# Electric five-finger hand for left or right arms

## Who needs it and why
- Operators of robot cells whose arms handle tools and goods shaped for people.
- They run and repair the cells themselves, and want one spare hand that fits every arm.

## What it must do
- Serve as a left or a right hand with no rebuild.
- Press with 10 N at any straight fingertip.
- Hold 3 kg in a wrap grip.
- Close the fingers through 90 degrees in 0.5 s, unloaded.
- Fan the fingers by 40 degrees or more, index to little.
- Know its pose at power-up without moving.

## Size and mass
- Mass: 1.6 kg.
- Flange to fingertip, fingers straight: 470 mm at most.
- Forearm: within a 130 mm circle.
- Fingers: 22 mm wide at most, to reach between packed goods.

## What it fits
- Robot flange ISO 9409-1-50-4-M6: four M6 on a 50 mm circle, 31.5 mm pilot, 6 mm dowel.
- The arm's wrist behind the flange is 80 mm across; the plug must clear it.
- Supply 24 V DC, 120 W at most; RS-485. The host's emergency stop cuts the supply.

## Use and repair
- Dry, clean indoor cells. Grips are held for minutes at a time, all day.
- Worn gripping surfaces are replaced on site.
- A failed motor is changed on site within an hour, with the fingers' adjustment untouched.

## Making
- 200 a year.
- Built by a precision machine shop. No hard tooling for metal pieces; one fitter assembles each hand at a bench.

## Design

## What the fingertip asks of a drive

1. **Torque.** Digits of 37, 28 and 34 mm segments give a 99 mm reach from the knuckle. One drive is to curl all three joints, the outer two at 0.9 of the knuckle. Then 10 N at the tip needs 10 x (99 + 0.9 x 62 + 0.9 x 34) mm = 1.85 N m, counted at the knuckle.
2. **Held load.** 3 kg weighs 29 N, or 7.4 N a finger if four share it evenly.

## One hand for both sides

3. **It works to both faces.** Every finger joint bends 90 degrees each way or nearly so, and the thumb swings 90 degrees to either face. A left and a right version would each be simpler, but would double the spares.
4. **Both directions are pulled.** Each drive has a pair of tendons. A return spring strong enough for 10 N backward would take 10 N from the motor's forward pull.

## Where the motors go

5. **In the forearm.** The gearmotor that gives the torque is 16 mm across and 74 mm long, twice the longest segment. It can't lie in a finger that bends at every segment.
6. **Eight, not twenty.** At 80 g each, twenty motors would weigh 1.6 kg, the whole allowance. Eight weigh 640 g: four finger curls, one spread, thumb swing, thumb base, and the thumb's two outer joints together.
7. **Ring layout.** The motors stand on a 32 mm radius, 24.5 mm apart, and reach 40 mm from the axis. That leaves the middle for tendons, and room for a shell tapering from 114 to 93 mm.

## A spool that turns less than once

8. **Radius 5.8 mm.** A finger's full range takes pi x 11.4 = 35.8 mm of tendon, and the spool's circumference is 36.4 mm. It turns 354 degrees, so one absolute sensor over each spool gives the pose at power-up. A radius under 5.7 mm would pass a full turn.
9. **Force.** The 24 V coreless motor with a 186:1 head gives 1.1 N m, 1.6 at peak. The tendon pull is 1.1 / 0.0058 = 190 N, 276 at peak. With an estimated 0.8 passed on, a finger gets 1.1 x 0.8 x 11.4 / 5.8 = 1.73 N m.
10. **Bearings.** Two 8 x 12 x 3.5 bearings carry each spool, so the motor shaft takes torque alone. The upper one sees about 219 N at peak, against 275 N static.
11. **Two halves.** A steel hub grips the motor's D shaft; an aluminium spool turns on it and is locked by two screws. Turning one against the other tightens both tendons, and the motor draws out of the hub with the tendons still wound.

## Closing the tendon force in a short loop

12. **Struts.** Tendons turn round idlers and rise through a bulkhead into sheaths. Seven drives at full pull and the spread at half draw motor plate and bulkhead together with 7.5 x 190 x 0.95 = 1350 N. Each 7075 idler post carries a 3.6 mm strut up to the bulkhead beside its two tendons, so the load need not cross both plates to the outer posts.
13. **Sheaths.** They keep tendon length constant while fingers fan and the thumb swings. Sprung ferrules lift up to 4 mm to take up slack. Sheaths across the thumb's swing bend to a 10 mm radius, where the tendon presses with 180 / (10 x 0.8) = 23 MPa; their liners are greased acetal, the others PTFE.

## Joints that bend both ways

14. **Fork and tongue.** A 2 mm pin runs in a 4 mm steel sleeve, which is about 15 times as stiff in bending as the pin. Pulleys and polymer bushes turn on the sleeve.
15. **A full turn at the knuckle.** Each finger tendon goes right round its knuckle pulley, so it stays on it at both ends of travel.
16. **Crossed cords.** They tie the outer joints to the knuckle, so a locked spool fixes the whole finger. A finger with loose coupling would wrap uneven objects better, but its pose would not be known from one sensor.
17. **Spread.** One crank and four links fan the fingers from about 12 to 45 degrees.

## Pieces and processes at 200 a year

18. **Metal.** Digits, spools and idler posts are 7075; the palm frame, shells, bulkhead and base are 6061. All are milled or turned, so inside corners carry cutter radii. One first, middle and tip segment serves all five digits.
19. **Grip surfaces.** Silicone needs a mould, and simple ones suffice. Finger bands and caps are moulded 0.2 mm undersize all round and held by stretch. Palm pads are bonded.
20. **Palm.** A ribbed frame carries the knuckles to the wrist; the shells cover it and back the pads. At the rated finger force it should see about 65 MPa and move 0.3 mm, in windows with 0.6 mm of room. Both are estimates to be tested.
21. **Bought.** Gearmotors, bearings, bushes, dowels, screws, 0.8 mm Vectran and the connector.
22. **Cables.** One push-pull socket sits 48.5 mm off the axis. Its leads loop, so the hand lifts off its base before they are unplugged. A driver board and a controller board stack below the motors; the sensor board lies over the spools.

## Order of assembly

- Put bands and caps on the segments, pin the digits together, fit the cords, and tighten them by their eccentrics with bands and caps rolled back.
- Build knuckles, crank, links and thumb into the palm frame; mount it on wrist and bulkhead.
- Hang the motor plate with spools and idler posts under the bulkhead.
- Thread and wind the tendons while the spools still turn by hand, then push in the motors.
- Add driver board, foot bars, controller board, forearm shell, base, pegs, oval inserts, palm shells and pads.

## Order of service

- Mounting: undo four peg screws, bolt the base to the arm from inside, and set the hand back on.
- Motor: take off base, oval inserts, shell, controller board, foot bars and driver board, loosen one hub screw, and undo two mount screws.
- Slack: take off base, oval inserts and shell, and turn spool against hub.

## Check against the brief

- **Either arm:** met by the two-way joints.
- **10 N at the tip:** missed for a held press. Fingers give 1.73 / 0.1854 = 9.3 N. The thumb gives 0.8 / 0.096 = 8.3 N in bending and 0.91 / 0.117 = 7.8 N in its swing. At peak torque all reach 11 N or more, for short presses. The brakes named below must hold a press built up with 1.1 x 10 / 7.8 = 1.41 N m; whether the gearheads bear that for minutes, and whether the press stays at 10 N while silicone and tendons creep, is to be tested.
- **3 kg wrap:** missed with the supply cut, when the load may drop; to be tested with it on. Four straight fingers carry 37 N, but a load hanging along the palm's width rests on friction and on the weak spread joints, at 0.3 N m each.
- **90 degrees in 0.5 s:** not shown yet. At 230 degrees/s the turn takes 0.39 s, which leaves 0.11 s to start and stop; whether that is enough must be worked out from the motor's inertia and the tendons' friction, then timed.
- **Fan of 40 degrees:** met, 45.
- **Pose at power-up:** met with the tendons unloaded, 354 degrees of spool at most. The 6 degrees left are 0.6 mm of tendon, but some 280 mm of Vectran, which gives about 3% at its 900 N, stretches 280 x 0.03 x 190 / 900 = 1.8 mm at rated pull. So the controller must keep loaded spools within the 354 degrees too, a limit still to be programmed, which costs a finger 1.8 / 11.4 rad = 9 degrees of bend at the ends of travel. The pose read under load is to be tested, also with a grip that the brakes have kept loaded.
- **1.6 kg:** missed, about 1.84 kg, and brakes add to it. Saving the 0.24 kg alone would take out three motors and their motions: can your arms carry the heavier hand instead? I'll give you its mass once the brakes are chosen, and need your answer before release.
- **470 mm long:** met, 423, which leaves 47 for the brakes. **130 mm circle:** met, 114. **22 mm fingers:** met, 19.
- **Flange:** met; four 6.6 mm holes on a 50 mm circle, a 31.48 mm spigot and a 6 mm dowel hole. **Plug past an 80 mm wrist:** met; the socket's recess starts 43 mm from the axis.
- **24 V, RS-485:** met; the socket has two poles for each. **Emergency stop:** met; all power enters by the one socket.
- **120 W:** to be tested. The controller keeps the motors' sum just under 5 A, and the logic takes about 0.06 A more, which could pass the 5 A allowed. The motors' limit must come down to 4.9 A, which isn't in the model yet. The brakes' current must come out of the motors' share. Eight motors at 0.7 A would exceed it, so not every drive can run at full load together.
- **Long grips:** to be tested. Eight motors at an estimated 2 W make 16 W, with no fan, and brakes held open would warm the forearm further. How fast the tendons wear in their sheaths under all-day use must be tested too, and sets when they are renewed.
- **Grip surfaces on site:** met; finger bands and caps roll off, but palm pads must be peeled and bonded again.
- **Motor in an hour:** access met without brakes. With them, the release for a caught hand must also let a dead motor's spool turn until its hub screw faces outward. Time to be tested.
- **200 a year, no hard tooling, one fitter:** processes met; fitting time to be tested.

There are no brakes, so a load may drop when the supply is cut. Before release each gearmotor must get a spring-applied brake, and the brakes must hold 3 kg with the supply off; they add mass and length, and a way to free a caught hand has to be worked out.

Trade-offs I accept: joints are unsealed, which dry, clean cells allow. Fingers don't adapt to the object. The thumb's base loses bending range near the palm's plane. Grip force is only inferred from motor current. The sensor board comes off only with the tendons unwound.

design.py (build123d, millimetres) builds the pieces and their assembly, and ends with product, the parts list, where each made piece names the folder of its shop programs. Its other words: bodies: what moves as one, the first standing still; joins: how the copies of a body hold; joints: a tree, each at 0 in the pose drawn; stops: copies that meet at the end of a range; loops: pins that close a linkage; couples: gears, screws, belts and cables; springs: their two ends; cables: drawn only; order: each copy with the way it comes from, and how far; show: about six seconds of the product at work; stands: false if it is held, hung or bolted down; mounted: what a wall, door or bench holds; yearly: how many are made in a year; spec: the ratings, loads, sizes and flows of such a product; drives: what moves each axis; tools: tool points with their payload. Part 1 of 3:

FILE: design.py
"""Left-right five-finger tendon hand: twenty joints on eight gearmotors in the forearm."""
import functools
import math

from build123d import *


# ---- Digit module: z along the segment from its own pin, x along the pins
ROOT_SECTION, OUTER_SECTION = (19, 17.5, 8), (18, 17, 7.7)  # wide, thick, corner radius
FIRST_LENGTH, MIDDLE_LENGTH, TIP_LENGTH = 37, 28, 34
FORK_GAP, TONGUE_WIDTH, TONGUE_SLOT = 13, 11.9, 7.9
CHEEK_R, SHOULDER_R, LUG_R = 10.6, 10.9, 6.5
WINDOW_DEPTH, SHOULDER_HEIGHT, RIM = 8.9, 6.9, 0.6
BAND_WALL, RIB_PITCH, RIB_DEPTH, STRETCH = 1, 1.3, 0.15, 0.2  # bands and caps are moulded smaller than their cores by the last, 3%, and roll off for service
PIN_D, PIN_LENGTH, PIN_PRESS = 2, 18, 0.02
SLEEVE = (2.1, 4, 12.9)  # bore, outside, length: the joint's journal, which also keeps its pulleys in the tongue until the pin is in
LEAD_IN, CORNER = 0.3, 2.1  # chamfer at a seat's mouth; least radius in a milled pocket
BUSH, CRANK_BUSH = (4, 5.5, 2.5, 8), (6, 7, 2.5, 10)  # shaft, seat, length, flange: dry polymer, 80 MPa
BUSH_FLANGE, BUSH_PLAY, BUSH_PRESS, SLIP = 0.5, 0.04, 0.03, 0.02  # the last is the play of a push fit
TENDON_D, LINER_D, SHEATH_D = 0.8, 1.4, 2  # tendons and cords are Vectran of 900 N; a plastic liner in a steel coil
TENDON_HOLE, CORD_HOLE, SHEATH_SEAT, STOP_HOLE = 1.6, 1.5, 2.1, 1.5
CORD_SPOT = (2.5, 0.6)  # across, deep: a spot face on which the drill of a slanted way starts square
JOINT_R, KNUCKLE_R, IDLER_R = 6, 5.4, 5  # of the pulleys, to a tendon's centre
PULLEYS = {"Wrap pulley": (JOINT_R, 2.7), "Knuckle pulley": (KNUCKLE_R, 2.4), "Thumb pulley": (JOINT_R, 2.4), "Middle pulley": (JOINT_R, 4.6),
           "Narrow pulley": (JOINT_R, 1.6), "End pulley": (JOINT_R, 7.8), "Idler": (IDLER_R, 2)}  # radius, width
PULLEY_RIM, PULLEY_WALL, PULLEY_BORE = 0.8, 0.3, 4.1  # a flange's height over the tendon's centre, and its thickness
WRAP_X, TENDON_X = (3, 2), 1.4  # lanes: a tendon into and out of its turn at the knuckle, and at the middle joint
CORD_X = ((0.45, 0.45), (3.1, 1.6))  # lanes of each pair of cords, at its lower and its upper joint
CORE_WINDOW, CORE_WINDOW_Z = (9.4, 13.4), 18.7
ANCHOR_PINS = {"Anchor pin": 10, "Short anchor pin": 6, "Swing anchor pin": 5}  # lengths of the dowels that carry the eyes of tendons and cords
ANCHOR_Z, ANCHOR_Y = 8.4, (0, 5, 3)  # over a segment's own pin: height, and offset in the first, the middle and the tip segment
LOWER_ANCHOR_DROP, LOWER_ANCHOR_Y = 10.6, (6.4, 5)  # under a fork's pin: depth, and offset in the knuckle and the first segment
EYE_ROOM, FINE_CORNER = 2, 1.1  # from an anchor pin's axis to the walls round its eye; the radius in their corners
EYE_POCKET, EYE_POCKET_TOP = (-1.3, 2, 0.8), 10.8  # in the slot's ceiling: its two sides, and how far it runs on past the middle
CORD_SLOT, KNUCKLE_SLOT, CORD_PIN_PLAY = (2.6, 8.8), (3, 2.2, 5.2), 0.05  # wide, long; wide, its floor off the middle, the height of its round end
ECCENTRIC, ECCENTRIC_FLANGE, ECCENTRIC_THROW = (4.6, 1.6), (6.2, 0.5), 0.7  # across and high; half a turn takes up 1.4 of cord
ECCENTRIC_BORE, ECCENTRIC_NOTCH = 2.6, 1.2  # the notches take a fork key
ECCENTRIC_POCKET, ECCENTRIC_Z, ECCENTRIC_FLOORS = 7.8, 14.2, {1: 4.5, 2: 3.7}  # the last: in the middle and the tip segment
CAP_LINE = ((9.4, 5), (9.4, 12), (9.05, 19), (8.1, 25), (6.7, 29.5), (4.2, 32.8), (0, TIP_LENGTH))  # half width, height
CAP_RIBS, CAP_FLATNESS = 22, 0.92  # thickness over width
CORE_R, CORE_STRAIGHT, CORE_DOME_R, CORE_TOP = 6.5, 20, 4.5, 31.5
CORE_HOLE, CORE_HOLE_Z, CAP_PIP = 7.5, 23.5, (7, 0.6)  # the last: across and high

# ---- Knuckle and thumb carrier: z along the digit from the sideways axis, which is y
KNUCKLE_REACH, CARRIER_REACH, FORK_WEB = 17, 18, 3.3
ROOT_HALF, ROOT_TOP_HALF, ROOT_THICK = 5.5, 7.5, 8.9
TAIL_HALF, TAIL_THICK, TAIL_HOLES = 2.2, 3, (11, 17.5, 24)
KNUCKLE_SLANT, CARRIER_SLANT, YOKE_SLANT = 14, 19, 10  # of the sheaths' seats, each of which lies on a tangent of its pulley
KNUCKLE_SHEATH_X, SEAT_DEPTH = 3.5, 3
CARRIER_GAP, CARRIER_THICK, CARRIER_WEB, CARRIER_SEAT = 6.4, 12.8, (8, 10.8), 1.9  # the web's two faces; the depth of the sheaths' seats in it
SHEATH_SLOT = (7.6, 3)  # widens the gap under the web, so that the sheaths bend from their seats on
SWING_PIN, SWING_PIN_Y, SWING_Y = (4, 8), 2.5, 6.9  # where each pin's inner end stands; the lane of a swing tendon
SWING_ANCHOR, DRUM_TOP, DRUM_CORNER = (5.2, 155), 8.1, 2.5  # an anchor pin's radius, and its angle round the drum from where its tendon comes on

# ---- Palm: z from the top of the wrist cone
WRIST_TOP = 203
PALM_ROWS = ((0, -40, 40, 25.5), (25, -46, 46.5, 24), (50, -49, 50.5, 22), (80, -49.5, 52.5, 18.5), (113, -50, 52.5, 14))  # z, left, right, half thickness
PALM_FULLNESS = 2.7
ARCH_CENTRE, ARCH_R, DECK = (-6, -6.5), 118, 2
PAD_EDGE, PAD_THICK, GLUE_LINE = 45, 1.2, 0.08  # the edge is the line x + z = PAD_EDGE
PAD_SEAM, PAD_SEAM_TAPER = 0.65, 0.3  # mm and degrees: the pad clears the cutter's radius in its recess
PAD_RIBS, PAD_RIB_PITCH = 64, 1.6
SHELL_WALL, SLOT_WALL, BOSS_FILLET, RELIEF_FILLET = 2.1, 1.5, 2.5, 4.2
KNUCKLE_WINDOW, RIM_DROP = (22.4, 18.7, 8.6), 3.8
THUMB_AXIS, THUMB_TILT = (-33, 48), 45
SLOT_HALF, SLOT_FLOOR, SLOT_LIP = 10.7, 10, 2
FRONT_RELIEF, REAR_RELIEF, RELIEF_END = (18.5, 1.5), (17.5, 4.6), 24  # where it leaves the slot's floor, run for each mm outward
SHELL_SCREWS, SHELL_BOSS, SHELL_SEAT = ((-20, 71), (35, 57), (33.5, 24)), (6, 11, 14), 2.5  # boss: top, foot, height
SEAM_SCREWS, SEAM_SEAT, SEAM_THREAD, SEAM_BOSS = ((-42.5, 36), (-39.5, 19)), 12, 7, 6  # they draw the shells together under the thumb, with their heads a little proud
SPREAD_AXES = {"index": (-36, 99.5), "middle": (-11, 104), "ring": (14.1, 101.7), "little": (37.6, 94.5)}
PLATE_IN, PLATE_OUT, RAIL_R, RAIL_WIDTH, RAIL_DROP = 5, 7.8, 4.2, 7.4, 1.5  # frame and bridge
SHELL_POST_D, BRIDGE_POST_D, BRIDGE_THREAD = 5.5, 7, 8
FOOT_X, FOOT_WIDTH, FOOT_HEIGHT, FOOT_SCREW_Y, FOOT_THREAD = 31, 8, 12, 4.2, 8.5
RIB_WIDTH, RIB_FOOT_X, FRAME_CORNER = 2.2, 27.5, 3.1
RIB_CREST = ((16, 0), (16, 66), (11.3, 104))  # before the palm's middle, and height: the ribs taper with the shell
FOOT_DOWEL, POST_SPIGOT = (3, 4.5), (4, 1)  # across, deep: they locate the frame on the cone and the bridge on the frame
FRAME_ARCH = ((-23, 0), (1, 44), (23, 0))  # between the feet
FRAME_EDGES = (((38.5, 58), (30, 66), (30, 95)), ((-27, 99), (-23.5, 69)))  # up the right side and down the left
FRAME_WINDOWS = (((-16, 95), (-4, 97), (-7, 79)), ((6.5, 97), (18, 93), (9, 78)), ((24, 15), (23, 84), (6, 52)))
SHORT_LINK, LONG_LINK, LINK_WIDTH, LINK_THICK, LINK_BORE = 11.4, 24.4, 5.6, 2, 3.04
CRANK_THROW, CRANK_PITCH_R, CRANK_GROOVE, CRANK_GROOVE_Y, TWIN_ANCHOR_D = 3.3, 5.5, 1.8, -1.2, 1.7
CRANK_BOSS, CRANK_END, CRANK_THREAD, CRANK_BOSS_R = (3, 12), 14.3, 3.6, 5.2  # the boss's two faces and the stub's end, before the palm's middle
CRANK_CLIP, FERRULE_CLIP = (5, 11, 0.7), (1.9, 4.5, 0.5)  # E-clips DIN 6799: groove, outside, thickness
BLOCK_SIZE, BLOCK_Z, BLOCK_POCKET = (16, 7, 6), 69, 0.5
YOKE_R, YOKE_GAP, YOKE_HALF, YOKE_HUB = 6.3, 16.4, 10.4, 12.2
YOKE_STEP, YOKE_BACK, YOKE_FOOT, YOKE_ROOM = 12.2, 19, 13.5, 19.5
YOKE_WAY, YOKE_TIE = 8.6, (5, 7.8)  # the sheaths' way is this wide, and runs from the frame's face to the tie between the yoke's halves
SHEATH_FREE = 26  # the thumb's sheaths bow freely from this far behind the swing axis
YOKE_SCREWS, YOKE_SCREW_BACK = (-10.5, 10.5), 15.6

MIDDLE_SPLAY, RING_SPLAY, THUMB_SWING = 0, 8, 57
CURLS, THUMB_BASE, THUMB_CURL = {"index": 47, "middle": 21, "ring": 16, "little": 14}, 3, 25

# ---- Wrist and forearm: z from the base's flange face
BASE_R, BASE_RIM, BASE_SEAT, BASE_TOP = 57, 7, 55.3, 9.5
BASE_WELL, BASE_HUB, BASE_FLOOR, BASE_SKIN, BASE_RIB, WELL_CORNER = 54.2, (27, 31.5), 4, 1, 4.5, 3.1
SCREW_PAD, DOWEL_PAD = 13, 10  # round the flange's screws and its dowel
RIB_END_R = 34  # the ribs step down to the ring here, outside their fillets, and end blunt
FLANGE_PCD, FLANGE_PILOT, FLANGE_SPIGOT, FLANGE_DOWEL = 50, 31.5, (4, 2), 6  # the tool's side of ISO 9409-1-50-4-M6; the spigot's height and wall
SOCKET_Y, SOCKET_BOSS, SOCKET_RECESS, SOCKET_D, SOCKET_FLATS, SOCKET_LENGTH = 48.5, 7, (11, 2.5), 9, 8.2, 17  # push-pull, size 0B: its plug clears a wrist of 88
SHELL_MID, SHELL_TOP = (52.3, 80), (46.7, 152)  # radius, height
FOREARM_WALL, FOREARM_WAIST, SEAT_LENGTH, SEAT_RUN_OUT = 1.5, 0.8, 3, (13, 5)  # the wall at the seats and between them
EDGE_BREAK = 0.25  # on the forearm shell's two rims; its windows' edges are broken as much
PEG_X, PEG_Z, PEG_D, PEG_BORE, PEG_FOOT, PEG_FLOOR, PEG_MOUTH, PEG_SLANT = 32, 19.5, 10, 8, 37.5, 2, 45.4, 35
LUG_SIZE, LUG_TOP, FOOT_R = 10.5, 25, 44.8  # the base's lugs are bored to a register for the foot bars, over which the shell still slides
BAR_Z, BAR_END, BAR_TIE = (15.5, 23.5), (22, 36, 20.5, 33), (4, 4)  # an end's x and y; the tie's width and height
OVAL, OVAL_Z, OVAL_SCREW_Y, OVAL_FOOT, OVAL_SUNK, OVAL_SCREW_X = (24, 10), 143, 7, 43.5, 0.3, 45.9
SLIT, SLIT_Z, WINDOW_THICK = (10, 2), 148.7, 1.5
COLLAR_TOP, COLLAR_GROOVES, COLLAR_GROOVE = (45.5, 160), (153.8, 157.3), (2, 0.5)
BULKHEAD_Z, EAR_SIZE, EAR_GAP, EAR_BOTTOM, BULKHEAD_HOLE = (150.5, 154.5), (6.5, 22), 8, 139, 24
BULKHEAD_WINDOW = (31.5, 18, 40)  # middle radius, width, degrees between its ends' centres
POST_BOSS = (9, 2.5)  # across, high
RING_TOP, SKIRT_R, SKIRT_WALL = (45.1, 163.5), 43.5, 1
CONE_R, CONE_WALL, CONE_DECK, CONE_WINDOW = 44.8, 1, 2, (48, 42)
FIT, END_PLAY, THREAD_RELIEF = 0.05, 0.2, 1.4  # on the radius of a spigot; under the forearm shell, for the stack of posts; behind a stud's thread

# ---- Drive stack
STATIONS, MOTOR_CIRCLE = 8, 32
MOTOR_D, MOTOR_LENGTH, MOTOR_PILOT, MOTOR_SCREW_X, SHAFT_D, SHAFT_FLAT, SHAFT_LENGTH = 16, 74, (7, 1.5), 6.5, 4, 1.5, 12
MOUNT_R, MOUNT_THICK, MOUNT_SCREW, MOUNT_LOBE = 9.5, 2.5, (6.5, -8.5), 2.7
STACK_R, PLATE_LOBE, PLATE_Z, PLATE_HOLE = 40, 4.5, (115.5, 119.5), 27
POST_CIRCLE, STANDOFF_CIRCLE, FRAME_POST_FLATS, BOARD_POST_FLATS = 37.5, 31, 6, 5
SPOOL_BEARING, BEARING_PRESS, BEARING_LIP, SPOOL_SHOULDER = (8, 12, 3.5), 0.005, (11, 0.5), (9, 0.3)  # MR128, 275 N standing: k5 on its journal, H6 in its seat
SPOOL_R, SPOOL_FLANGE, SPOOL_TOP, SPOOL_GROOVES, SPOOL_GROOVE = 5.8, 6.8, 139.2, (125.2, 132.5), 2.6
HUB_FLANGE, HUB_SPIGOT, HUB_RELIEF, SPOOL_BORE = 0.7, (7.5, 6), (7, 2.6), 5  # the spigot across and long; the band on it where the lock screws bite, across and wide
SET_SCREW, HUB_SCREW_Z, LOCK_SCREW_Z, LOCK_SCREW_TURN = (3, 3), 121.5, 128.6, 30  # the lock screws stand this far to each side of outward
TAIL_NOTCH, KNOT_POCKET = (1, 45), (3, 4.6, 129)  # wide, slant; across, its floor off the axis, height
MAGNET = (6, 2)  # magnetised across
IDLER_CIRCLE, IDLER_POST, IDLER_TOP, IDLER_SCREW_R, IDLER_SUNK, POST_THREAD = 20, (16.7, 21.9), 141.5, 19.3, 1, 6  # the centres of the post's two round ends
ARM_R, ARM_Z, ARM_NECK = 7.3, (134.7, 138.7), 1.6  # the post's arm, which holds the spool's upper bearing
STRUT_D = 3.6  # on the post's top, over its screw: it reaches the bulkhead
LINK_SCREW, IDLER_AXLE = (3, 2.5, 2, 3, 5), (4, 4, 3, 3.5, 6)  # shoulder across and long, thread across and long, head across
FERRULE_STEM, FERRULE_SHANK, FERRULE_HEAD, FERRULE_BORE, FERRULE_SEAT, FERRULE_LIFT = 2.85, 3.6, (5.2, 1.5), 1.2, 9, 4
TAKE_UP = (0.6, 5, 9, 15.5, 8.5)  # a ferrule's spring: wire, outside, coils, free and fitted length; 12 N, and 5 N when it has lifted
BOARD_R, BOARD_THICK, BOARD_HOLE, BOARD_NOTCH, SENSOR_BORE = 42, 1.2, 3.2, 9, 26.5
CONTROLLER_Z, DRIVER_Z, SENSOR_Z = 13, 26.2, 141.5
STACK_X, STACK_ROWS, STACK_PITCH, STACK_SOCKET = 16, 15, 2.54, 8.5
MOTOR_PLUG_R, SUPPLY_PLUG, BUS_PLUG, SENSOR_PLUG = 37, (0, 22), (-12, 29), (33, 67.5)  # the last: radius and angle

PITCH = {2: 0.4, 2.5: 0.45, 3: 0.5, 4: 0.7, 6: 1}
CLEAR = {2: 2.4, 2.5: 2.9, 3: 3.4, 4: 4.5, 6: 6.6}
CAP_HEAD = {2: (3.8, 1.5), 2.5: (4.5, 2), 3: (5.5, 2.5), 4: (7, 3)}  # across, key
FLAT_HEAD = {2: (4.5, 1.3), 3: (6.7, 2), 4: (9, 2.5)}
BUTTON_HEAD = {2.5: (4.7, 1.4, 1.5), 3: (5.7, 1.65, 2)}  # across, high, key
LOW = (Align.CENTER, Align.CENTER, Align.MIN)
HIGH = (Align.CENTER, Align.CENTER, Align.MAX)
SUB = Mode.SUBTRACT

sin = lambda degrees: math.sin(math.radians(degrees))
cos = lambda degrees: math.cos(math.radians(degrees))
tan = lambda degrees: math.tan(math.radians(degrees))
SIDES = (-1, 1)  # of a pair of tendons or cords: front and back


# ---- Places worked out from the sizes
def tail_hole(finger, splay, down):
    x, z = SPREAD_AXES[finger]
    return x - down * sin(splay), z - down * cos(splay)


def angle_for(centre, arm, to, link, side):
    """The angle from +z toward +x at which an arm on centre ends one link's length from the point to."""
    far = math.dist(centre, to)
    return math.degrees(math.atan2(to[0] - centre[0], to[1] - centre[1]) + side * math.acos((arm**2 + far**2 - link**2) / (2 * arm * far)))


def lean(finger, to, side):
    return angle_for(SPREAD_AXES[finger], TAIL_HOLES[0], to, LONG_LINK, side) + 180 * -side


SPLAY = {"index": lean("index", tail_hole("middle", MIDDLE_SPLAY, TAIL_HOLES[2]), 1), "middle": MIDDLE_SPLAY, "ring": RING_SPLAY,
         "little": lean("little", tail_hole("ring", RING_SPLAY, TAIL_HOLES[2]), -1)}
COUPLING = KNUCKLE_R / JOINT_R  # of a finger's middle joint to its knuckle; the end joint goes as the middle one
BENDS = {f: (curl, curl * COUPLING, curl * COUPLING) for f, curl in CURLS.items()} | {"thumb": (THUMB_BASE, THUMB_CURL, THUMB_CURL)}
CORD_SPANS = ((KNUCKLE_R, FIRST_LENGTH), (JOINT_R, MIDDLE_LENGTH))  # of each pair of cords: its lower pulley, and the segment in which it crosses
CROSSINGS = [math.degrees(math.asin((r + JOINT_R) / length)) for r, length in CORD_SPANS]
FINGERS, DIGITS = list(SPREAD_AXES), list(BENDS)
CRANK_ENDS = [tail_hole(f, SPLAY[f], TAIL_HOLES[1]) for f in ("middle", "ring")]
CRANK_AT = tuple((a + b) / 2 for a, b in zip(*CRANK_ENDS))
CRANK_ANGLE = angle_for(CRANK_AT, CRANK_THROW, CRANK_ENDS[0], SHORT_LINK, 1)
BRIDGE_POSTS = [((a[0] + b[0]) / 2, (a[1] + b[1]) / 2 - RAIL_DROP) for a, b in zip(list(SPREAD_AXES.values()), list(SPREAD_AXES.values())[1:])]
THUMB = Pos(THUMB_AXIS[0], 0, THUMB_AXIS[1]) * Rot(0, -THUMB_TILT, 0) * Rot(0, 0, 90)  # z out of the slot, -y up the swing axis
KNUCKLES = {f: Pos(x, 0, z) * Rot(0, SPLAY[f], 0) for f, (x, z) in SPREAD_AXES.items()}
WRIST_SCREWS = [(sx * FOOT_X, sy * FOOT_SCREW_Y) for sx in (-1, 1) for sy in (-1, 1)]
STATION_ANGLES = [360 / STATIONS * (k + 0.5) for k in range(STATIONS)]
polar = lambda r, angle: (r * cos(angle), r * sin(angle))
FRAME_POSTS = [polar(POST_CIRCLE, 45 + 90 * k) for k in range(4)]
BOARD_POSTS = [polar(POST_CIRCLE, 90 * k) for k in range(4)]
STANDOFFS = [polar(STANDOFF_CIRCLE, 90 * k) for k in range(4)]
LANE = 90 / STATIONS  # each tendon runs in a radial plane, this far to one side of its drive
FERRULE_SPOTS = [polar(IDLER_CIRCLE - IDLER_R, a + side * LANE) for a in STATION_ANGLES for side in SIDES]
IDLER_HEIGHTS = [z + IDLER_R for z in SPOOL_GROOVES]
FLANGE_SCREWS = [polar(FLANGE_PCD / 2, 45 + 90 * k) for k in range(4)]
LUG_GRID = (2 * PEG_X, 2 * PEG_FOOT - LUG_SIZE)
PEG_PLACES = [Plane((sx * PEG_X, sy * PEG_FOOT, PEG_Z), (sx, 0, 0), (0, sy, 0)).location for sx in (-1, 1) for sy in (-1, 1)]


def by_slot(out, up):
    """The palm's x and z of a point given from the thumb's axis: out of the slot, and up the axis."""
    p = (THUMB * Pos(0, -up, out)).position
    return p.X, p.Z


def facing(point, normal):
    """A place at point whose z is the normal."""
    return Plane(point, z_dir=normal).location


def tangent(r, slant, side, x, z):
    """The place at height z on the line that leaves a pulley at the origin on that side, and leans inward by slant as it goes away. Its z points to the pulley."""
    return facing((x, side * (r / cos(slant) - abs(z) * tan(slant)), z), (0, side * sin(slant), -math.copysign(cos(slant), z)))


def cord_way(j, side, z):
    """The place at height z in segment j of the cord that crosses to that side of the next joint. Its z points back along the cord."""
    (r, length), (lower, upper), lean = CORD_SPANS[j], CORD_X[j], CROSSINGS[j]
    start = Vector(side * lower, -side * r * cos(lean), r * sin(lean))
    end = Vector(side * upper, side * JOINT_R * cos(lean), length - JOINT_R * sin(lean))
    return facing(start + (end - start) * ((z - start.Z) / (end.Z - start.Z)), start - end)


# ---- Features
def turned(outline):
    """The solid of revolution of (radius, z) corners."""
    with BuildPart() as part:
        with BuildSketch(Plane.XZ):
            Polygon(*outline, align=None)
        revolve(axis=Axis.Z)
    return part.part


def seat(d, length, lead=LEAD_IN, both=True):
    """A fitting bore from z = 0 down, with a lead-in at its mouth and, if both, at its far end."""
    far = [(d / 2, lead - length), (d / 2 + lead, -length)] if both else [(d / 2, -length)]
    return turned([(0, 0), (d / 2 + lead, 0), (d / 2, -lead), *far, (0, -length)])


def blind_thread(d, depth):
    """A tapped hole from z = 0 down, drilled two pitches deeper."""
    core, floor = (d - PITCH[d]) / 2, -depth - 2 * PITCH[d]
    return turned([(0, 0), (d / 2, 0), (d / 2, -depth), (core, -depth), (core, floor), (0, floor)])


def countersunk(d, depth, above=0):
    """The hole for a countersunk screw whose head ends at z = 0."""
    head, hole = FLAT_HEAD[d][0] / 2, CLEAR[d] / 2
    return turned([(0, above + 0.01), (head + above + 0.01, above + 0.01), (hole, hole - head), (hole, -depth), (0, -depth)])


def grooved(r, z0, z1, root, grooves, width):
    """The outside of a drum from z0 to z1, as (radius, z) corners."""
    cuts = [p for z in grooves for p in ((r, z - width / 2), (root, z - width / 2), (root, z + width / 2), (r, z + width / 2))]
    return [(r, z0), *cuts, (r, z1)]


def sheath_stop(below, above):
    """A sheath's seat under z = 0, and the hole for its liner above."""
    return turned([(0, -below), (SHEATH_SEAT / 2, -below), (SHEATH_SEAT / 2, 0), (STOP_HOLE / 2, 0), (STOP_HOLE / 2, above), (0, above)])


def bar(section, z0, z1, less=0):
    """A length of a digit's rounded section."""
    with BuildPart() as part:
        with BuildSketch(Plane.XY.offset(z0)):
            RectangleRounded(section[0] - 2 * less, section[1] - 2 * less, section[2] - less)
        extrude(amount=z1 - z0)
    return part.part


def strip(start, end, width):
    """A round-ended strip between two points."""
    with BuildSketch() as sketch:
        SlotCenterPoint((Vector(start) + Vector(end)) / 2, end, width)
    return sketch.sketch


def round_pin(r, length=30):
    """The room within r of the pin at the origin."""
    with BuildPart() as part:
        Cylinder(r, length, rotation=(0, 90, 0))
    return part.part


# ---- Digits
# A pair of tendons takes a full turn round the knuckle's wrap pulleys and ends in the middle segment. Two crossed pairs of cords tie the joints together:
# one from the knuckle to the middle segment, the other from the first segment to the tip. The thumb has a second pair of tendons in place of the first cords.
def tongue(section, top):
    """A segment from its two lugs up to top, with the shoulders that ride on the cheeks below."""
    sides = [facing((side * TONGUE_WIDTH / 2, 0, 0), (side, 0, 0)) for side in (-1, 1)]
    with BuildPart() as part:
        add(bar(section, SHOULDER_HEIGHT, top))
        with Locations(*sides):
            Cylinder(SHOULDER_R, section[0], align=LOW, mode=SUB)
        with BuildSketch(Plane.YZ):
            Circle(LUG_R)
            Rectangle(2 * LUG_R, SHOULDER_HEIGHT, align=(Align.CENTER, Align.MIN))
        extrude(amount=TONGUE_WIDTH / 2, both=True)
        with Locations((0, 0, SHOULDER_HEIGHT)):
            Box(TONGUE_SLOT, 30, 30, align=HIGH, mode=SUB)
        with Locations(*sides):
            add(seat(BUSH[1], TONGUE_WIDTH / 2, both=False), mode=SUB)
    return part.part


def fork(section, bottom, pin, depth=WINDOW_DEPTH):
    """A segment from bottom up to the two round-topped cheeks that hold the pin at that height."""
    with BuildPart() as part:
        with BuildSketch(Plane.YZ):
            with Locations((0, pin)):
                Circle(CHEEK_R)
                Rectangle(2 * CHEEK_R, pin - bottom, align=(Align.CENTER, Align.MAX))
        extrude(amount=section[0], both=True)
        add(bar(section, bottom, pin + CHEEK_R + 1), mode=Mode.INTERSECT)
        with Locations((0, 0, pin - depth)):
            Box(FORK_GAP, 30, 30, align=LOW, mode=SUB)
        with Locations(facing((section[0] / 2, 0, pin), (1, 0, 0))):
            add(seat(PIN_D - PIN_PRESS, section[0]), mode=SUB)
    return part.part


def band_top(length):
    return length - WINDOW_DEPTH - RIM


def segment(section, length):
    """Tongue, a core that is sunk for the band, and fork."""
    with BuildPart() as part:
        add(tongue(section, SHOULDER_R + 2))
        add(round_pin(SHOULDER_R + RIM), mode=Mode.INTERSECT)
        with BuildPart():
            add(bar(section, SHOULDER_HEIGHT, band_top(length), BAND_WALL))
            add(round_pin(SHOULDER_R + RIM), mode=SUB)
        add(fork(section, band_top(length), length))
    return part.part


def anchor_seat():
    """Along x, for a pressed anchor pin."""
    return round_pin((PIN_D - PIN_PRESS) / 2)


TENDON_WAYS = [(-side * (WRAP_X[1] + TENDON_X) / 2, side * JOINT_R) for side in SIDES]
UPPER_ANCHORS = [[(0, -side * y, ANCHOR_Z) for side in (SIDES if y else (1,))] for y in ANCHOR_Y]
LOWER_ANCHORS = [[(side * lanes[0], side * y, reach - LOWER_ANCHOR_DROP) for side in SIDES] for lanes, y, reach in zip(CORD_X, LOWER_ANCHOR_Y, (KNUCKLE_REACH, FIRST_LENGTH))]
SHORT_ANCHORS = [facing((0, y, z), (x, 0, 0)) for x, y, z in LOWER_ANCHORS[1]]  # at each pin's inner end


def eye_slots():
    """In the floor of the first segment's fork, for the lower eyes of the second cords."""
    with BuildSketch() as sketch:
        for side, (x, y, _) in zip(SIDES, LOWER_ANCHORS[1]):
            with Locations((x, y - side * EYE_ROOM / 2)):
                SlotOverall(3 * EYE_ROOM, 2 * FINE_CORNER, rotation=90)
    return sketch.sketch


def cord_slot():
    with BuildSketch() as sketch:
        SlotOverall(*CORD_SLOT[::-1], rotation=90)
    return sketch.sketch


def make_first_segment():
    """The first cords pass through the slot in its ceiling. In the thumb the base's two tendons end there, on one anchor pin and on tangents of their pulley."""
    floor = FIRST_LENGTH - WINDOW_DEPTH
    with BuildPart() as part:
        add(segment(ROOT_SECTION, FIRST_LENGTH))
        with BuildSketch(Plane.YZ):
            with Locations((0, CORE_WINDOW_Z)):
                RectangleRounded(*CORE_WINDOW, CORNER)
        extrude(amount=ROOT_SECTION[0], both=True, mode=SUB)
        with BuildSketch(Plane.XY.offset(SHOULDER_HEIGHT)):
            add(cord_slot())
        extrude(amount=CORE_WINDOW_Z - SHOULDER_HEIGHT, mode=SUB)
        with BuildSketch(Plane.XY.offset(floor)):
            add(eye_slots())
        extrude(amount=WINDOW_DEPTH - LOWER_ANCHOR_DROP - EYE_ROOM, mode=SUB)
        with Locations(*TENDON_WAYS):
            Cylinder(TENDON_HOLE / 2, FIRST_LENGTH, align=LOW, mode=SUB)
        with Locations(*(cord_way(0, side, CORE_WINDOW_Z) for side in SIDES)):
            Cylinder(CORD_HOLE / 2, FIRST_LENGTH / 2, align=HIGH, mode=SUB)
        with Locations(*UPPER_ANCHORS[0]):
            add(anchor_seat(), mode=SUB)
        with Locations(*SHORT_ANCHORS):  # the band keeps these pins in
            Cylinder((PIN_D + CORD_PIN_PLAY) / 2, ROOT_SECTION[0], align=LOW, mode=SUB)
    return part.part


def eye_pocket(j):
    """In the ceiling of segment j's slot: one half round each anchor pin."""
    (near, far, past), end = EYE_POCKET, ANCHOR_Y[j] + EYE_ROOM
    with BuildSketch() as sketch:
        for side in SIDES:
            with Locations((side * (near + far) / 2, side * (end - past) / 2)):
                RectangleRounded(far - near, end + past, FINE_CORNER)
    return sketch.sketch


def eccentric_seats(j):
    return [Plane((0, -side * ECCENTRIC_FLOORS[j], ECCENTRIC_Z), (-side, 0, 0), (0, -side, 0)).location for side in SIDES]


def anchor_room(j):
    """On each face a cord turns round an anchor pin, up into a pocket under the band or cap, where its eye lies on an eccentric."""
    with BuildPart() as part:
        with BuildSketch(*(Plane(at) for at in eccentric_seats(j))):
            RectangleRounded(ECCENTRIC_POCKET, ECCENTRIC_POCKET, CORNER)
        extrude(amount=OUTER_SECTION[1] / 2)
        with Locations((0, 0, ECCENTRIC_Z)):
            Cylinder(2.5 / 2, OUTER_SECTION[1], rotation=(90, 0, 0))
        with BuildSketch(Plane.XY.offset(SHOULDER_HEIGHT)):
            add(eye_pocket(j))
        extrude(amount=EYE_POCKET_TOP - SHOULDER_HEIGHT)
        with Locations(*UPPER_ANCHORS[j]):
            add(anchor_seat())
    return part.part


CORD_SPOTS = [cord_way(1, side, MIDDLE_LENGTH - WINDOW_DEPTH) * Pos(0, 0, CORD_SPOT[1]) for side in SIDES]  # in the floor of the middle segment's fork


def make_middle_segment():
    with BuildPart() as part:
        add(segment(OUTER_SECTION, MIDDLE_LENGTH))
        with Locations(*(cord_way(1, side, MIDDLE_LENGTH / 2) for side in SIDES)):
            Cylinder(CORD_HOLE / 2, MIDDLE_LENGTH - WINDOW_DEPTH, mode=SUB)
        with Locations(*CORD_SPOTS):
            Cylinder(CORD_SPOT[0] / 2, CORD_SPOT[0], align=HIGH, mode=SUB)
        add(anchor_room(1), mode=SUB)
    return part.part


ECCENTRIC_NOTCHES = [(ECCENTRIC_THROW, side * ECCENTRIC_FLANGE[0] / 2) for side in SIDES]


def make_cord_eccentric():
    """Turns about the screw that clamps it, on z. The screw's 900 N hold it with 0.5 N m, and the cord's peak turns it with 0.16."""
    (across, high), (flange, thick) = ECCENTRIC, ECCENTRIC_FLANGE
    with BuildPart() as part:
        with Locations((ECCENTRIC_THROW, 0, high)):
            Cylinder(across / 2, high, align=HIGH)
            Cylinder(flange / 2, thick, align=HIGH)
        with BuildSketch():
            Circle(ECCENTRIC_BORE / 2)
            with Locations(*ECCENTRIC_NOTCHES):
                Circle(ECCENTRIC_NOTCH / 2)
        extrude(amount=high, mode=SUB)
    return part.part


def tip_core(bottom, less=0):
    with BuildPart() as part:
        with BuildSketch(Plane.XZ):
            with BuildLine():
                Polyline((0, CORE_TOP - less), (0, bottom), (CORE_R - less, bottom), (CORE_R - less, CORE_STRAIGHT))
                dome = CenterArc((0, CORE_TOP - CORE_DOME_R), CORE_DOME_R - less, 15, 75)
                Line((CORE_R - less, CORE_STRAIGHT), dome @ 0)
            make_face()
        revolve(axis=Axis.Z)
    return part.part


def make_tip_segment():
    with BuildPart() as part:
        add(tongue(OUTER_SECTION, SHOULDER_R + 2))
        add(round_pin(SHOULDER_R + RIM), mode=Mode.INTERSECT)
        with BuildPart():
            add(tip_core(SHOULDER_HEIGHT))
            add(round_pin(SHOULDER_R + RIM), mode=SUB)
        add(anchor_room(2), mode=SUB)
        with Locations((0, 0, CORE_HOLE_Z)):
            add(round_pin(CORE_HOLE / 2), mode=SUB)
    return part.part


def band_body(section, length):
    """A band's ribbed outside, filled."""
    top = band_top(length)
    with BuildPart() as part:
        for k in range(2 * math.ceil((top - SHOULDER_HEIGHT) / RIB_PITCH) + 1):
            less = RIB_DEPTH * (k % 2)
            with BuildSketch(Plane.XY.offset(top - k * RIB_PITCH / 2)):
                RectangleRounded(section[0] - 2 * less, section[1] - 2 * less, section[2] - less)
        loft(ruled=True)
        add(round_pin(SHOULDER_R + RIM), mode=SUB)
    return part.part


def band(section, length):
    with BuildPart() as part:
        add(band_body(section, length))
        add(bar(section, 0, length, BAND_WALL + STRETCH), mode=SUB)
    return part.part


def make_long_band():
    return band(ROOT_SECTION, FIRST_LENGTH)


def make_short_band():
    return band(OUTER_SECTION, MIDDLE_LENGTH)


def cap_body():
    """The cap's ribbed outside, filled."""
    line = Edge.make_spline([Vector(p) for p in CAP_LINE], [Vector(0, 1), Vector(-1, 0)])
    steps = [k * RIB_PITCH / 2 / line.length for k in range(2 * CAP_RIBS + 1)]
    ribs = [line @ t - (line % t).cross(Vector(0, 0, 1)) * RIB_DEPTH * (k % 2) for k, t in enumerate(steps)]
    with BuildPart() as part:
        with BuildSketch(Plane.XZ):
            with BuildLine():
                Polyline(CAP_LINE[-1], (0, CAP_LINE[0][1]), *ribs)
                Spline(ribs[-1], CAP_LINE[-1], tangents=(line % steps[-1], (-1, 0)))
            make_face()
        revolve(axis=Axis.Z)
        scale(by=(1, CAP_FLATNESS, 1), about=(0, 0, 0))
        add(round_pin(SHOULDER_R + RIM), mode=SUB)
    return part.part


def cap_cavity():
    """The core's shape, less two pips that snap into its cross hole."""
    with BuildPart() as part:
        add(tip_core(0, STRETCH))
        with Locations((0, 0, CORE_HOLE_Z)):
            add(round_pin(CAP_PIP[0] / 2), mode=SUB)
        add(tip_core(0, STRETCH + CAP_PIP[1]))
    return part.part


def make_tip_cap():
    with BuildPart() as part:
        add(cap_body())
        add(cap_cavity(), mode=SUB)
    return part.part


def make_joint_sleeve():
    bore, r, half = SLEEVE[0] / 2, SLEEVE[1] / 2, SLEEVE[2] / 2
    end = [(r, half - LEAD_IN), (r - LEAD_IN, half), (bore + LEAD_IN, half), (bore, half - LEAD_IN)]
    return turned([(x, -z) for x, z in end[::-1]] + end)


def pulley_bore(name):
    return BUSH[1] if name == "Idler" else PULLEY_BORE


def make_pulley(name):
    (r, width), bore = PULLEYS[name], pulley_bore(name) / 2
    half = width / 2
    return turned([(bore, -half), *grooved(r + PULLEY_RIM, -half, half, r - TENDON_D / 2, [0], width - 2 * PULLEY_WALL), (bore + LEAD_IN, half), (bore, half - LEAD_IN)])


def root_outline(r, top):
    """The hub round a digit's sideways axis, widening to the fork's web."""
    with BuildSketch(Plane.XZ) as sketch:
        Circle(r)
        Polygon((-r, 0), (r, 0), (ROOT_TOP_HALF, top), (-ROOT_TOP_HALF, top), align=None)
    return sketch.sketch


KNUCKLE_STOPS = [facing(seat_at, Vector(-side * WRAP_X[0], side * JOINT_R * cos(KNUCKLE_SLANT), KNUCKLE_REACH - JOINT_R * sin(KNUCKLE_SLANT)) - seat_at) for side in SIDES
                 for seat_at in [Vector(-side * KNUCKLE_SHEATH_X, side * (JOINT_R / cos(KNUCKLE_SLANT) - KNUCKLE_REACH * tan(KNUCKLE_SLANT)))]]


def make_knuckle():
    """The lower eye of each first cord lies on an anchor pin inside the web, clear of the bosses of frame and bridge."""
    under, (wide, inner, low) = KNUCKLE_REACH - WINDOW_DEPTH - FORK_WEB, KNUCKLE_SLOT
    with BuildPart() as part:
        add(fork(ROOT_SECTION, under, KNUCKLE_REACH))
        extrude(root_outline(ROOT_HALF, under), ROOT_THICK / 2, both=True)
        for side in SIDES:
            with BuildSketch(Plane.XZ.offset(side * inner)):
                SlotCenterPoint((0, (low + KNUCKLE_REACH) / 2), (0, low), wide)
            extrude(amount=side * ROOT_SECTION[1], mode=SUB)
        with BuildSketch(Plane.XZ.offset(-ROOT_THICK / 2)):
            SlotCenterPoint((0, -TAIL_HOLES[2] / 2), (0, 0), 2 * TAIL_HALF)
            with Locations(*((0, -down) for down in TAIL_HOLES)):
                Circle(LINK_SCREW[2] / 2, mode=SUB)
        extrude(amount=TAIL_THICK)
        with Locations(facing((0, ROOT_THICK / 2, 0), (0, 1, 0))):
            add(seat(BUSH[0] - PIN_PRESS, ROOT_THICK, both=False), mode=SUB)
        with Locations(*KNUCKLE_STOPS):
            add(sheath_stop(ROOT_HALF + 1, 10), mode=SUB)
        with Locations(*LOWER_ANCHORS[0]):
            add(anchor_seat(), mode=SUB)
    return part.part


CARRIER_STOPS = {(outer, side): Pos(0, 0, CARRIER_REACH) * tangent(JOINT_R, CARRIER_SLANT, side, side * x, CARRIER_WEB[0] + CARRIER_SEAT - CARRIER_REACH)
                 for outer, x in enumerate((CORD_X[0][0], -WRAP_X[0])) for side in SIDES}  # of the base's own tendons, and of the outer joints'
CARRIER_HALF = YOKE_GAP / 2 - BUSH_FLANGE - FIT  # to the faces that bear on the bushes' flanges
DRUMS = [Plane((0, side * CARRIER_THICK / 2, 0), (side * cos(SWING_ANCHOR[1]), 0, sin(SWING_ANCHOR[1])), (0, side, 0)).location for side in SIDES]  # x points to the anchor pin
DRUM_FLAT, FLANGE_WAY = SWING_ANCHOR[0] - EYE_ROOM, BUSH[3] + 4 * FIT


def make_thumb_carrier():
    """Each lug carries the drum of a swing tendon, flattened where the tendon's eye lies on its anchor pin, and grips its swing pin over the length of both."""
    under, floor = CARRIER_WEB
    with BuildPart() as part:
        extrude(root_outline(LUG_R, under), CARRIER_THICK / 2, both=True)
        add(bar(ROOT_SECTION, -LUG_R, floor), mode=Mode.INTERSECT)
        add(fork(ROOT_SECTION, under, CARRIER_REACH, CARRIER_REACH - floor))
        with BuildSketch(*map(Plane, DRUMS)) as drum:
            Circle(JOINT_R - TENDON_D / 2)
            split(bisect_by=Plane.YZ.offset(DRUM_FLAT), keep=Keep.BOTTOM)
            fillet(drum.vertices().group_by(Axis.X)[-1], DRUM_CORNER)
        extrude(amount=DRUM_TOP - CARRIER_THICK / 2)
        for side in SIDES:  # the bushes' flanges slide into the drums from behind
            with BuildSketch(Plane.XZ.offset(side * CARRIER_HALF)):
                add(strip((0, -2 * LUG_R), (0, 0), FLANGE_WAY))
            extrude(amount=side * BUSH_FLANGE, mode=SUB)
        with Locations(*(facing((0, side * CARRIER_HALF, 0), (0, side, 0)) for side in SIDES)):
            add(seat(SWING_PIN[0] - PIN_PRESS, CARRIER_HALF, both=False), mode=SUB)
        with Locations(*(at * Pos(SWING_ANCHOR[0], 0) for at in DRUMS)):
            Cylinder((PIN_D - PIN_PRESS) / 2, CARRIER_THICK / 2, align=HIGH, mode=SUB)
        with BuildSketch(Plane.YZ):
            with Locations((0, under)):
                Rectangle(CARRIER_GAP, 30, align=(Align.CENTER, Align.MAX))
                SlotOverall(*SHEATH_SLOT, align=(Align.CENTER, Align.MAX))
        extrude(amount=ROOT_SECTION[0], both=True, mode=SUB)
        with Locations(*CARRIER_STOPS.values()):
            add(sheath_stop(SEAT_DEPTH, SEAT_DEPTH), mode=SUB)
    return part.part


SWING = Rot(0, 0, -90)  # turns a joint's axes into the swing's: x up its axis
YOKE_STOPS = [SWING * tangent(JOINT_R, YOKE_SLANT, side, -side * SWING_Y, SEAT_DEPTH - YOKE_BACK) for side in SIDES]


def make_thumb_yoke():
    """The four sheaths of the thumb's own joints lie free and side by side in the way between the lugs. As the thumb swings to one face they bow out to the other,
    from their seats 8 beyond the axis to 26 behind it, so that they bend no tighter than 10."""
    with BuildPart() as part:
        with BuildSketch(Plane.XZ):
            Circle(YOKE_R)
            Rectangle(2 * YOKE_R, YOKE_BACK, align=(Align.CENTER, Align.MAX))
        extrude(amount=YOKE_HALF, both=True)
        Cylinder(YOKE_R, YOKE_HUB, rotation=(90, 0, 0), align=LOW)
        with Locations((YOKE_TIE[1], 0, -YOKE_STEP)):
            Box(YOKE_TIE[1] + PLATE_IN, 2 * YOKE_FOOT, YOKE_BACK - YOKE_STEP, align=(Align.MAX, Align.CENTER, Align.MAX))
        with Locations((0, 0, -SLOT_FLOOR)):
            Box(30, YOKE_GAP, 30, align=LOW, mode=SUB)
        with Locations((YOKE_TIE[0], 0, 0)):
            Box(30, YOKE_WAY, 60, align=(Align.MAX, Align.CENTER, Align.CENTER), mode=SUB)
        with Locations((-PLATE_IN, 0, -YOKE_STEP)):  # the step lies on the palm frame
            Box(10, 60, 30, align=(Align.MAX, Align.CENTER, Align.MAX), mode=SUB)
        Cylinder(BUSH[1] / 2, 2 * YOKE_FOOT, rotation=(90, 0, 0), mode=SUB)
        with Locations(*((0, y, -YOKE_SCREW_BACK) for y in YOKE_SCREWS)):
            add(round_pin(3 / 2), mode=SUB)
        with Locations(*YOKE_STOPS):
            add(sheath_stop(SEAT_DEPTH + 1, YOKE_BACK - SLOT_FLOOR), mode=SUB)
    return part.part


# ---- Palm
def shares(z, levels):
    """What each level gives at z to one smooth curve through them all."""
    return [math.prod((z - other) / (level - other) for other in levels if other != level) for level in levels]


def palm_row(z, under=0):
    """Left edge, right edge and half thickness at z, less a skin."""
    weights = shares(z, [row[0] for row in PALM_ROWS])
    left, right, half = (sum(share * row[k] for share, row in zip(weights, PALM_ROWS)) for k in (1, 2, 3))
    return left + under, right - under, half - under


def half_oval(z, row, fullness, side=-1, arched=False):
    """One face of a section of palm or wrist, from its right edge to its left. An arched one droops as the palm's top does."""
    points = []
    for k in range(25):
        c, s, level = cos(7.5 * k), abs(sin(7.5 * k)), z
        size = (abs(c) ** fullness + s**fullness) ** (1 / fullness)
        for _ in range(4):
            left, right, half = row(level)
            x = (left + right) / 2 + (right - left) / 2 * c / size
            level = z - arched * (ARCH_R - math.sqrt(ARCH_R**2 - (x - ARCH_CENTRE[0]) ** 2))
        points.append(Vector(x, side * half * s / size * (0 < k < 24), level))
    ways = [Vector(0, points[1].Y, 0), Vector(0, -points[-2].Y, 0)]
    return Edge.make_spline(points, ways, parameters=list(range(25)), scale=False)


def closed(edge, past=0):
    """The edge, shut along the parting or that far behind it."""
    a, b = edge @ 1, edge @ 0
    corners = [a, a + (0, past, 0), b + (0, past, 0), b] if past else [a, b]
    return Wire([edge, *(Edge.make_line(p, q) for p, q in zip(corners, corners[1:]))])


@functools.cache
def palm_body(under=0):
    """The front half of the palm, less a skin of that thickness; an inner body runs on past the parting and the wrist."""
    levels = [-under + (PALM_ROWS[-1][0] + under) * k / 7 for k in range(8)]
    return Solid.make_loft([closed(half_oval(z, lambda z: palm_row(z, under), PALM_FULLNESS), under) for z in levels])


def arch(r):
    with BuildPart() as part:
        with Locations((ARCH_CENTRE[0], 0, ARCH_CENTRE[1])):
            Cylinder(r, 80, rotation=(90, 0, 0))
    return part.part


def pad_side():
    """All that lies above the pad's slanted edge."""
    with BuildPart() as part:
        with BuildSketch(Plane.XZ):
            Polygon((-80, PAD_EDGE + 80), (80, PAD_EDGE - 80), (80, PAD_EDGE + 80), align=None)
        extrude(amount=35, both=True)
    return part.part


def thumb_slot(relief, wall=0):
    """The thumb's slot with the relief at its end; or, grown by wall, the boss behind it, which runs on down to the shell's edge."""
    start, run, floor = relief[0] - wall * 0.8, relief[1], -SLOT_FLOOR - wall
    with BuildPart() as part:
        with BuildSketch(Plane(THUMB * Plane.XZ.offset(SLOT_HALF + wall).location)) as side:
            Polygon((5, 60), (-30, 60), (-30, floor - (30 - start) * run), (-start, floor), (5, floor), align=None)
            if wall:
                fillet(side.vertices().sort_by_distance((-start, floor))[0], RELIEF_FILLET)
        extrude(amount=-SLOT_HALF * (6 if wall else 2))
        if not wall:
            with Locations((0, 0, RELIEF_END)):
                Box(200, 100, 100, align=HIGH, mode=SUB)
    return part.part

def palm_shell(relief):
    with BuildPart(mode=Mode.PRIVATE) as pad_room:
        add(pad_side())
        add(palm_body(PAD_THICK), mode=SUB)
    with BuildPart(mode=Mode.PRIVATE) as hollow:
        add(palm_body(SHELL_WALL))
        with Locations(*(facing((x, -PLATE_OUT, z), (0, -1, 0)) for x, z in SHELL_SCREWS)):
            Cone(SHELL_BOSS[0] / 2, SHELL_BOSS[1] / 2, SHELL_BOSS[2], align=LOW, mode=SUB)
        fillet([edge for wire in hollow.faces().sort_by(SortBy.AREA)[-1].inner_wires() for edge in wire.edges()], BOSS_FILLET)
        add(arch(ARCH_R - DECK), mode=Mode.INTERSECT)
        add(thumb_slot(REAR_RELIEF, SLOT_WALL), mode=SUB)
        with BuildSketch(Plane.XZ):
            with Locations((SEAM_SCREWS[1][0] + SEAM_BOSS / 2, SEAM_SCREWS[1][1] - SEAM_BOSS / 2)):
                RectangleRounded(2 * SEAM_BOSS, 3 * SEAM_BOSS, SEAM_BOSS / 2, align=(Align.MAX, Align.MIN))
        extrude(amount=30, both=True, mode=SUB)
    with BuildPart() as part:
        add(palm_body())
        add(arch(ARCH_R), mode=Mode.INTERSECT)
        add(thumb_slot(relief), mode=SUB)
        wall = part.faces().filter_by(GeomType.PLANE).sort_by_distance((THUMB * Pos(-5, -SLOT_HALF, 5)).position)[0]
        chamfer(wall.edges().sort_by(SortBy.LENGTH)[-1], SLOT_LIP)
        add(pad_room.part, mode=SUB)
        add(hollow.part, mode=SUB)
        with Locations(THUMB):
            with Locations((0, 0, -SLOT_FLOOR)):
                Box(2 * YOKE_R + 0.6, 2 * SLOT_HALF, 2 * SLOT_WALL + 1, mode=SUB)
            with Locations((0, -SLOT_HALF, 0)):
                Cylinder(YOKE_R + 0.8, 2 * SLOT_WALL + 1, rotation=(90, 0, 0), mode=SUB)
        with Locations(*KNUCKLES.values()):
            add(bar(KNUCKLE_WINDOW, RIM_DROP, KNUCKLE_REACH), mode=SUB)
        with Locations(KNUCKLES["index"] * Pos(-17, 0, RIM_DROP), KNUCKLES["little"] * Pos(17, 0, RIM_DROP)):
            Box(30, 40, KNUCKLE_REACH, align=LOW, mode=SUB)
        with Locations(*(facing((x, -PLATE_OUT - SHELL_SEAT, z), (0, -1, 0)) for x, z in SHELL_SCREWS)):
            Cylinder(CLEAR[2] / 2, 2 * SHELL_SEAT + 1, mode=SUB)
            Cylinder(CAP_HEAD[2][0] / 2 + 0.2, 20, align=LOW, mode=SUB)
    return part.part


def make_front_shell():
    with BuildPart() as part:
        add(palm_shell(FRONT_RELIEF))
        with Locations(*(facing((x, 0, z), (0, 1, 0)) for x, z in SEAM_SCREWS)):
            add(blind_thread(2, SEAM_THREAD), mode=SUB)
    return part.part


def make_rear_shell():
    with BuildPart() as part:
        add(palm_shell(REAR_RELIEF).mirror(Plane.XZ))
        with Locations(*(facing((x, SEAM_SEAT, z), (0, 1, 0)) for x, z in SEAM_SCREWS)):
            Cylinder(CLEAR[2] / 2, SEAM_SEAT, align=HIGH, mode=SUB)
            Cylinder(CAP_HEAD[2][0] / 2 + 0.2, 20, align=LOW, mode=SUB)
    return part.part


def pad_sections():
    """The pad's outside from the top down: arched crests and valleys in turn."""
    top = ARCH_CENTRE[1] + ARCH_R
    steps = [(top - k * PAD_RIB_PITCH / 2, RIB_DEPTH * (k % 2)) for k in range(2 * PAD_RIBS + 1)]
    return [half_oval(level, lambda z: palm_row(z, under), PALM_FULLNESS, arched=True) for level, under in steps]


@functools.cache
def make_front_pad():
    outside = pad_sections()
    top = ARCH_CENTRE[1] + ARCH_R
    inside = [half_oval(top - PAD_RIBS * PAD_RIB_PITCH * k / 8, lambda z: palm_row(z, PAD_THICK - GLUE_LINE), PALM_FULLNESS, arched=True) for k in range(9)]
    faces = [Face.make_surface_from_curves(a, b) for a, b in zip([inside[0], *outside], [*outside, inside[-1]])]
    lining = Shell.make_loft([Wire([edge]) for edge in inside]).face()
    for end, seam in enumerate(sorted((e for e in lining.edges() if abs(e.center().Y) < 0.1), key=lambda e: -e.center().X)):
        corners = [inside[0] @ end, *(edge @ end for edge in outside), inside[-1] @ end]
        faces.append(Face(Wire([seam, *(Edge.make_line(p, q) for p, q in zip(corners, corners[1:]))])))
    with BuildPart() as part:
        add(Solid(Shell([*faces, lining])), clean=False)
        split(bisect_by=Plane((0, 0, PAD_EDGE), z_dir=(sin(45 + PAD_SEAM_TAPER), 0, cos(45 + PAD_SEAM_TAPER))).offset(PAD_SEAM))
    return part.part


def make_rear_pad():
    return make_front_pad().mirror(Plane.XZ)


def rail():
    """The strip that carries the four spread shafts."""
    spots = list(SPREAD_AXES.values())
    with BuildSketch() as sketch:
        for a, post, b in zip(spots, BRIDGE_POSTS, spots[1:]):
            for x, z in (a, b):
                SlotCenterPoint(((x + post[0]) / 2, (z - RAIL_DROP + post[1]) / 2), post, RAIL_WIDTH)
        with Locations(*spots):
            Circle(RAIL_R)
    return sketch.sketch


def frame_ribs():
    """On the frame's front, clear of sheaths and links: a cross and an upright from the feet to the bridge's outer posts, and a stub from the crank's boss to the middle one."""
    (left, middle, right), foot = BRIDGE_POSTS, (RIB_FOOT_X, 0)
    with BuildPart() as part:
        with BuildSketch(Plane.XZ.offset(PLATE_OUT)):
            for start, end in (((-RIB_FOOT_X, 0), right), (foot, left), (foot, right)):
                add(strip(start, end, RIB_WIDTH))
            with Locations(left, right):
                Circle(BRIDGE_POST_D / 2)
            offset(amount=CORNER)
            offset(amount=-CORNER)
        extrude(amount=RIB_CREST[0][0])
        with BuildSketch(Plane.YZ):
            Polygon((0, 0), *((-y, z) for y, z in RIB_CREST), (0, RIB_CREST[-1][1]), align=None)
        extrude(amount=2 * FOOT_X, both=True, mode=Mode.INTERSECT)
        with BuildSketch(Plane.XZ.offset(PLATE_OUT)):
            add(strip(CRANK_AT, middle, RIB_WIDTH))
            with Locations(CRANK_AT):
                Circle(CRANK_BOSS_R)
        extrude(amount=CRANK_BOSS[1] - PLATE_OUT)
    return part.part


def make_palm_frame():
    """Four straight fingers at their rated force stress its ribs to 65 MPa, and move the knuckles 0.3 of the 0.6 that the shells' windows leave; 95 and 0.4 at peak."""
    edge, (right, left) = FOOT_X + FOOT_WIDTH / 2, FRAME_EDGES
    outline = [(-edge, 0), *FRAME_ARCH, (edge, 0), *right, *BRIDGE_POSTS[::-1], *left, by_slot(-YOKE_STEP, YOKE_ROOM), by_slot(-YOKE_STEP, -YOKE_FOOT), (-edge, FOOT_HEIGHT)]
    with BuildPart() as part:
        with BuildSketch(Plane.XZ.offset(PLATE_IN)):
            Polygon(*outline, align=None)
            add(rail())
            for corners in FRAME_WINDOWS:
                Polygon(*corners, align=None, mode=SUB)
            offset(amount=FRAME_CORNER)
            offset(amount=-FRAME_CORNER)
        extrude(amount=PLATE_OUT - PLATE_IN)
        add(frame_ribs())
        with Locations(*(facing((x, PLATE_IN, z), (0, 1, 0)) for x, z in BRIDGE_POSTS)):
            Cylinder(BRIDGE_POST_D / 2, 2 * PLATE_IN, align=HIGH)
            Cylinder(POST_SPIGOT[0] / 2 - FIT, POST_SPIGOT[1], align=LOW)
            with Locations((0, 0, POST_SPIGOT[1])):
                add(blind_thread(2.5, BRIDGE_THREAD), mode=SUB)
        with BuildSketch(Plane.XZ.offset(PLATE_IN)):  # feet, and posts for the shells with a rib between them
            with Locations((-FOOT_X, FOOT_HEIGHT / 2), (FOOT_X, FOOT_HEIGHT / 2)):
                Rectangle(FOOT_WIDTH, FOOT_HEIGHT)
            with Locations(*SHELL_SCREWS):
                Circle(SHELL_POST_D / 2)
            add(strip((SHELL_SCREWS[2][0], FOOT_HEIGHT), SHELL_SCREWS[2], RIB_WIDTH))
            add(strip(SHELL_SCREWS[2], SHELL_SCREWS[1], RIB_WIDTH))
        extrude(amount=-PLATE_IN - PLATE_OUT)
        with Locations(facing((CRANK_AT[0], -CRANK_BOSS[0], CRANK_AT[1]), (0, 1, 0))):
            Cylinder(CRANK_BOSS_R, CRANK_BOSS[1] - CRANK_BOSS[0], align=HIGH)
            add(seat(CRANK_BUSH[1], CRANK_BOSS[1] - CRANK_BOSS[0]), mode=SUB)
        with Locations(*(facing((x, -PLATE_IN, z), (0, 1, 0)) for x, z in SPREAD_AXES.values())):
            add(seat(BUSH[1], PLATE_OUT - PLATE_IN, both=False), mode=SUB)
        with BuildSketch(Plane.XZ.offset(PLATE_IN)):
            with Locations((0, BLOCK_Z)):
                RectangleRounded(BLOCK_SIZE[0] + 2 * CORNER, BLOCK_SIZE[2] + 4 * FIT, CORNER)
        extrude(amount=BLOCK_POCKET, mode=SUB)
        with BuildSketch(Plane.XZ):
            with Locations(*SHELL_SCREWS):
                Circle(2 / 2)
            with Locations((0, BLOCK_Z)):
                Circle(CLEAR[2.5] / 2)
            with Locations(*(by_slot(-YOKE_SCREW_BACK, -y) for y in YOKE_SCREWS)):
                Circle(CLEAR[3] / 2)
        extrude(amount=PLATE_OUT, both=True, mode=SUB)
        with Locations(*(facing((x, y, 0), (0, 0, -1)) for x, y in WRIST_SCREWS)):
            add(blind_thread(3, FOOT_THREAD), mode=SUB)
        with Locations((-FOOT_X, 0), (FOOT_X, 0)):
            Cylinder((FOOT_DOWEL[0] - PIN_PRESS) / 2, FOOT_DOWEL[1], align=LOW, mode=SUB)
    return part.part


def make_knuckle_bridge():
    """Lies in its own xy, with z = 0 on the frame's posts."""
    thick = PLATE_OUT - PLATE_IN
    with BuildPart() as part:
        extrude(rail(), -thick)
        with Locations(*SPREAD_AXES.values()):
            add(seat(BUSH[1], thick, both=False), mode=SUB)
        with Locations(*BRIDGE_POSTS):
            Cylinder(CLEAR[2.5] / 2, thick, align=HIGH, mode=SUB)
            Cylinder(POST_SPIGOT[0] / 2, POST_SPIGOT[1] + END_PLAY, align=HIGH, mode=SUB)
    return part.part


CRANK_R, CRANK_SHOULDER, CRANK_GROOVE_TOP = CRANK_PITCH_R + PULLEY_RIM, BUSH_FLANGE + FIT - CRANK_BOSS[0], -CRANK_BOSS[1] - BUSH_FLANGE - FIT


def clip_groove(r, clip, top):
    """The groove for an E-clip under the level top, from below, as (radius, z) corners."""
    return [(r, top - clip[2] - FIT), (clip[0] / 2, top - clip[2] - FIT), (clip[0] / 2, top), (r, top)]


def make_spread_crank():
    """Stub, drum and crank face in one; z is the palm's y."""
    r, face = CRANK_BUSH[0] / 2, ROOT_THICK / 2
    with BuildPart() as part:
        add(turned([(0, -CRANK_END), (r - LEAD_IN, -CRANK_END), (r, LEAD_IN - CRANK_END), *clip_groove(r, CRANK_CLIP, CRANK_GROOVE_TOP), (r, CRANK_SHOULDER),
                    *grooved(CRANK_R, CRANK_SHOULDER, face, CRANK_PITCH_R - TENDON_D / 2, [CRANK_GROOVE_Y], CRANK_GROOVE), (0, face)]))
        with Locations((0, CRANK_THROW, face), (0, -CRANK_THROW, face)):
            add(blind_thread(LINK_SCREW[2], CRANK_THREAD), mode=SUB)
        with Locations((0, 0, CRANK_GROOVE_Y)):
            Cylinder(TWIN_ANCHOR_D / 2, 2 * CRANK_R + 1, rotation=(90, 0, 0), mode=SUB)
    return part.part


def make_link(length):
    with BuildPart() as part:
        with BuildSketch():
            SlotCenterPoint((length / 2, 0), (0, 0), LINK_WIDTH)
            with Locations((0, 0), (length, 0)):
                Circle(LINK_BORE / 2, mode=SUB)
        extrude(amount=LINK_THICK)
    return part.part
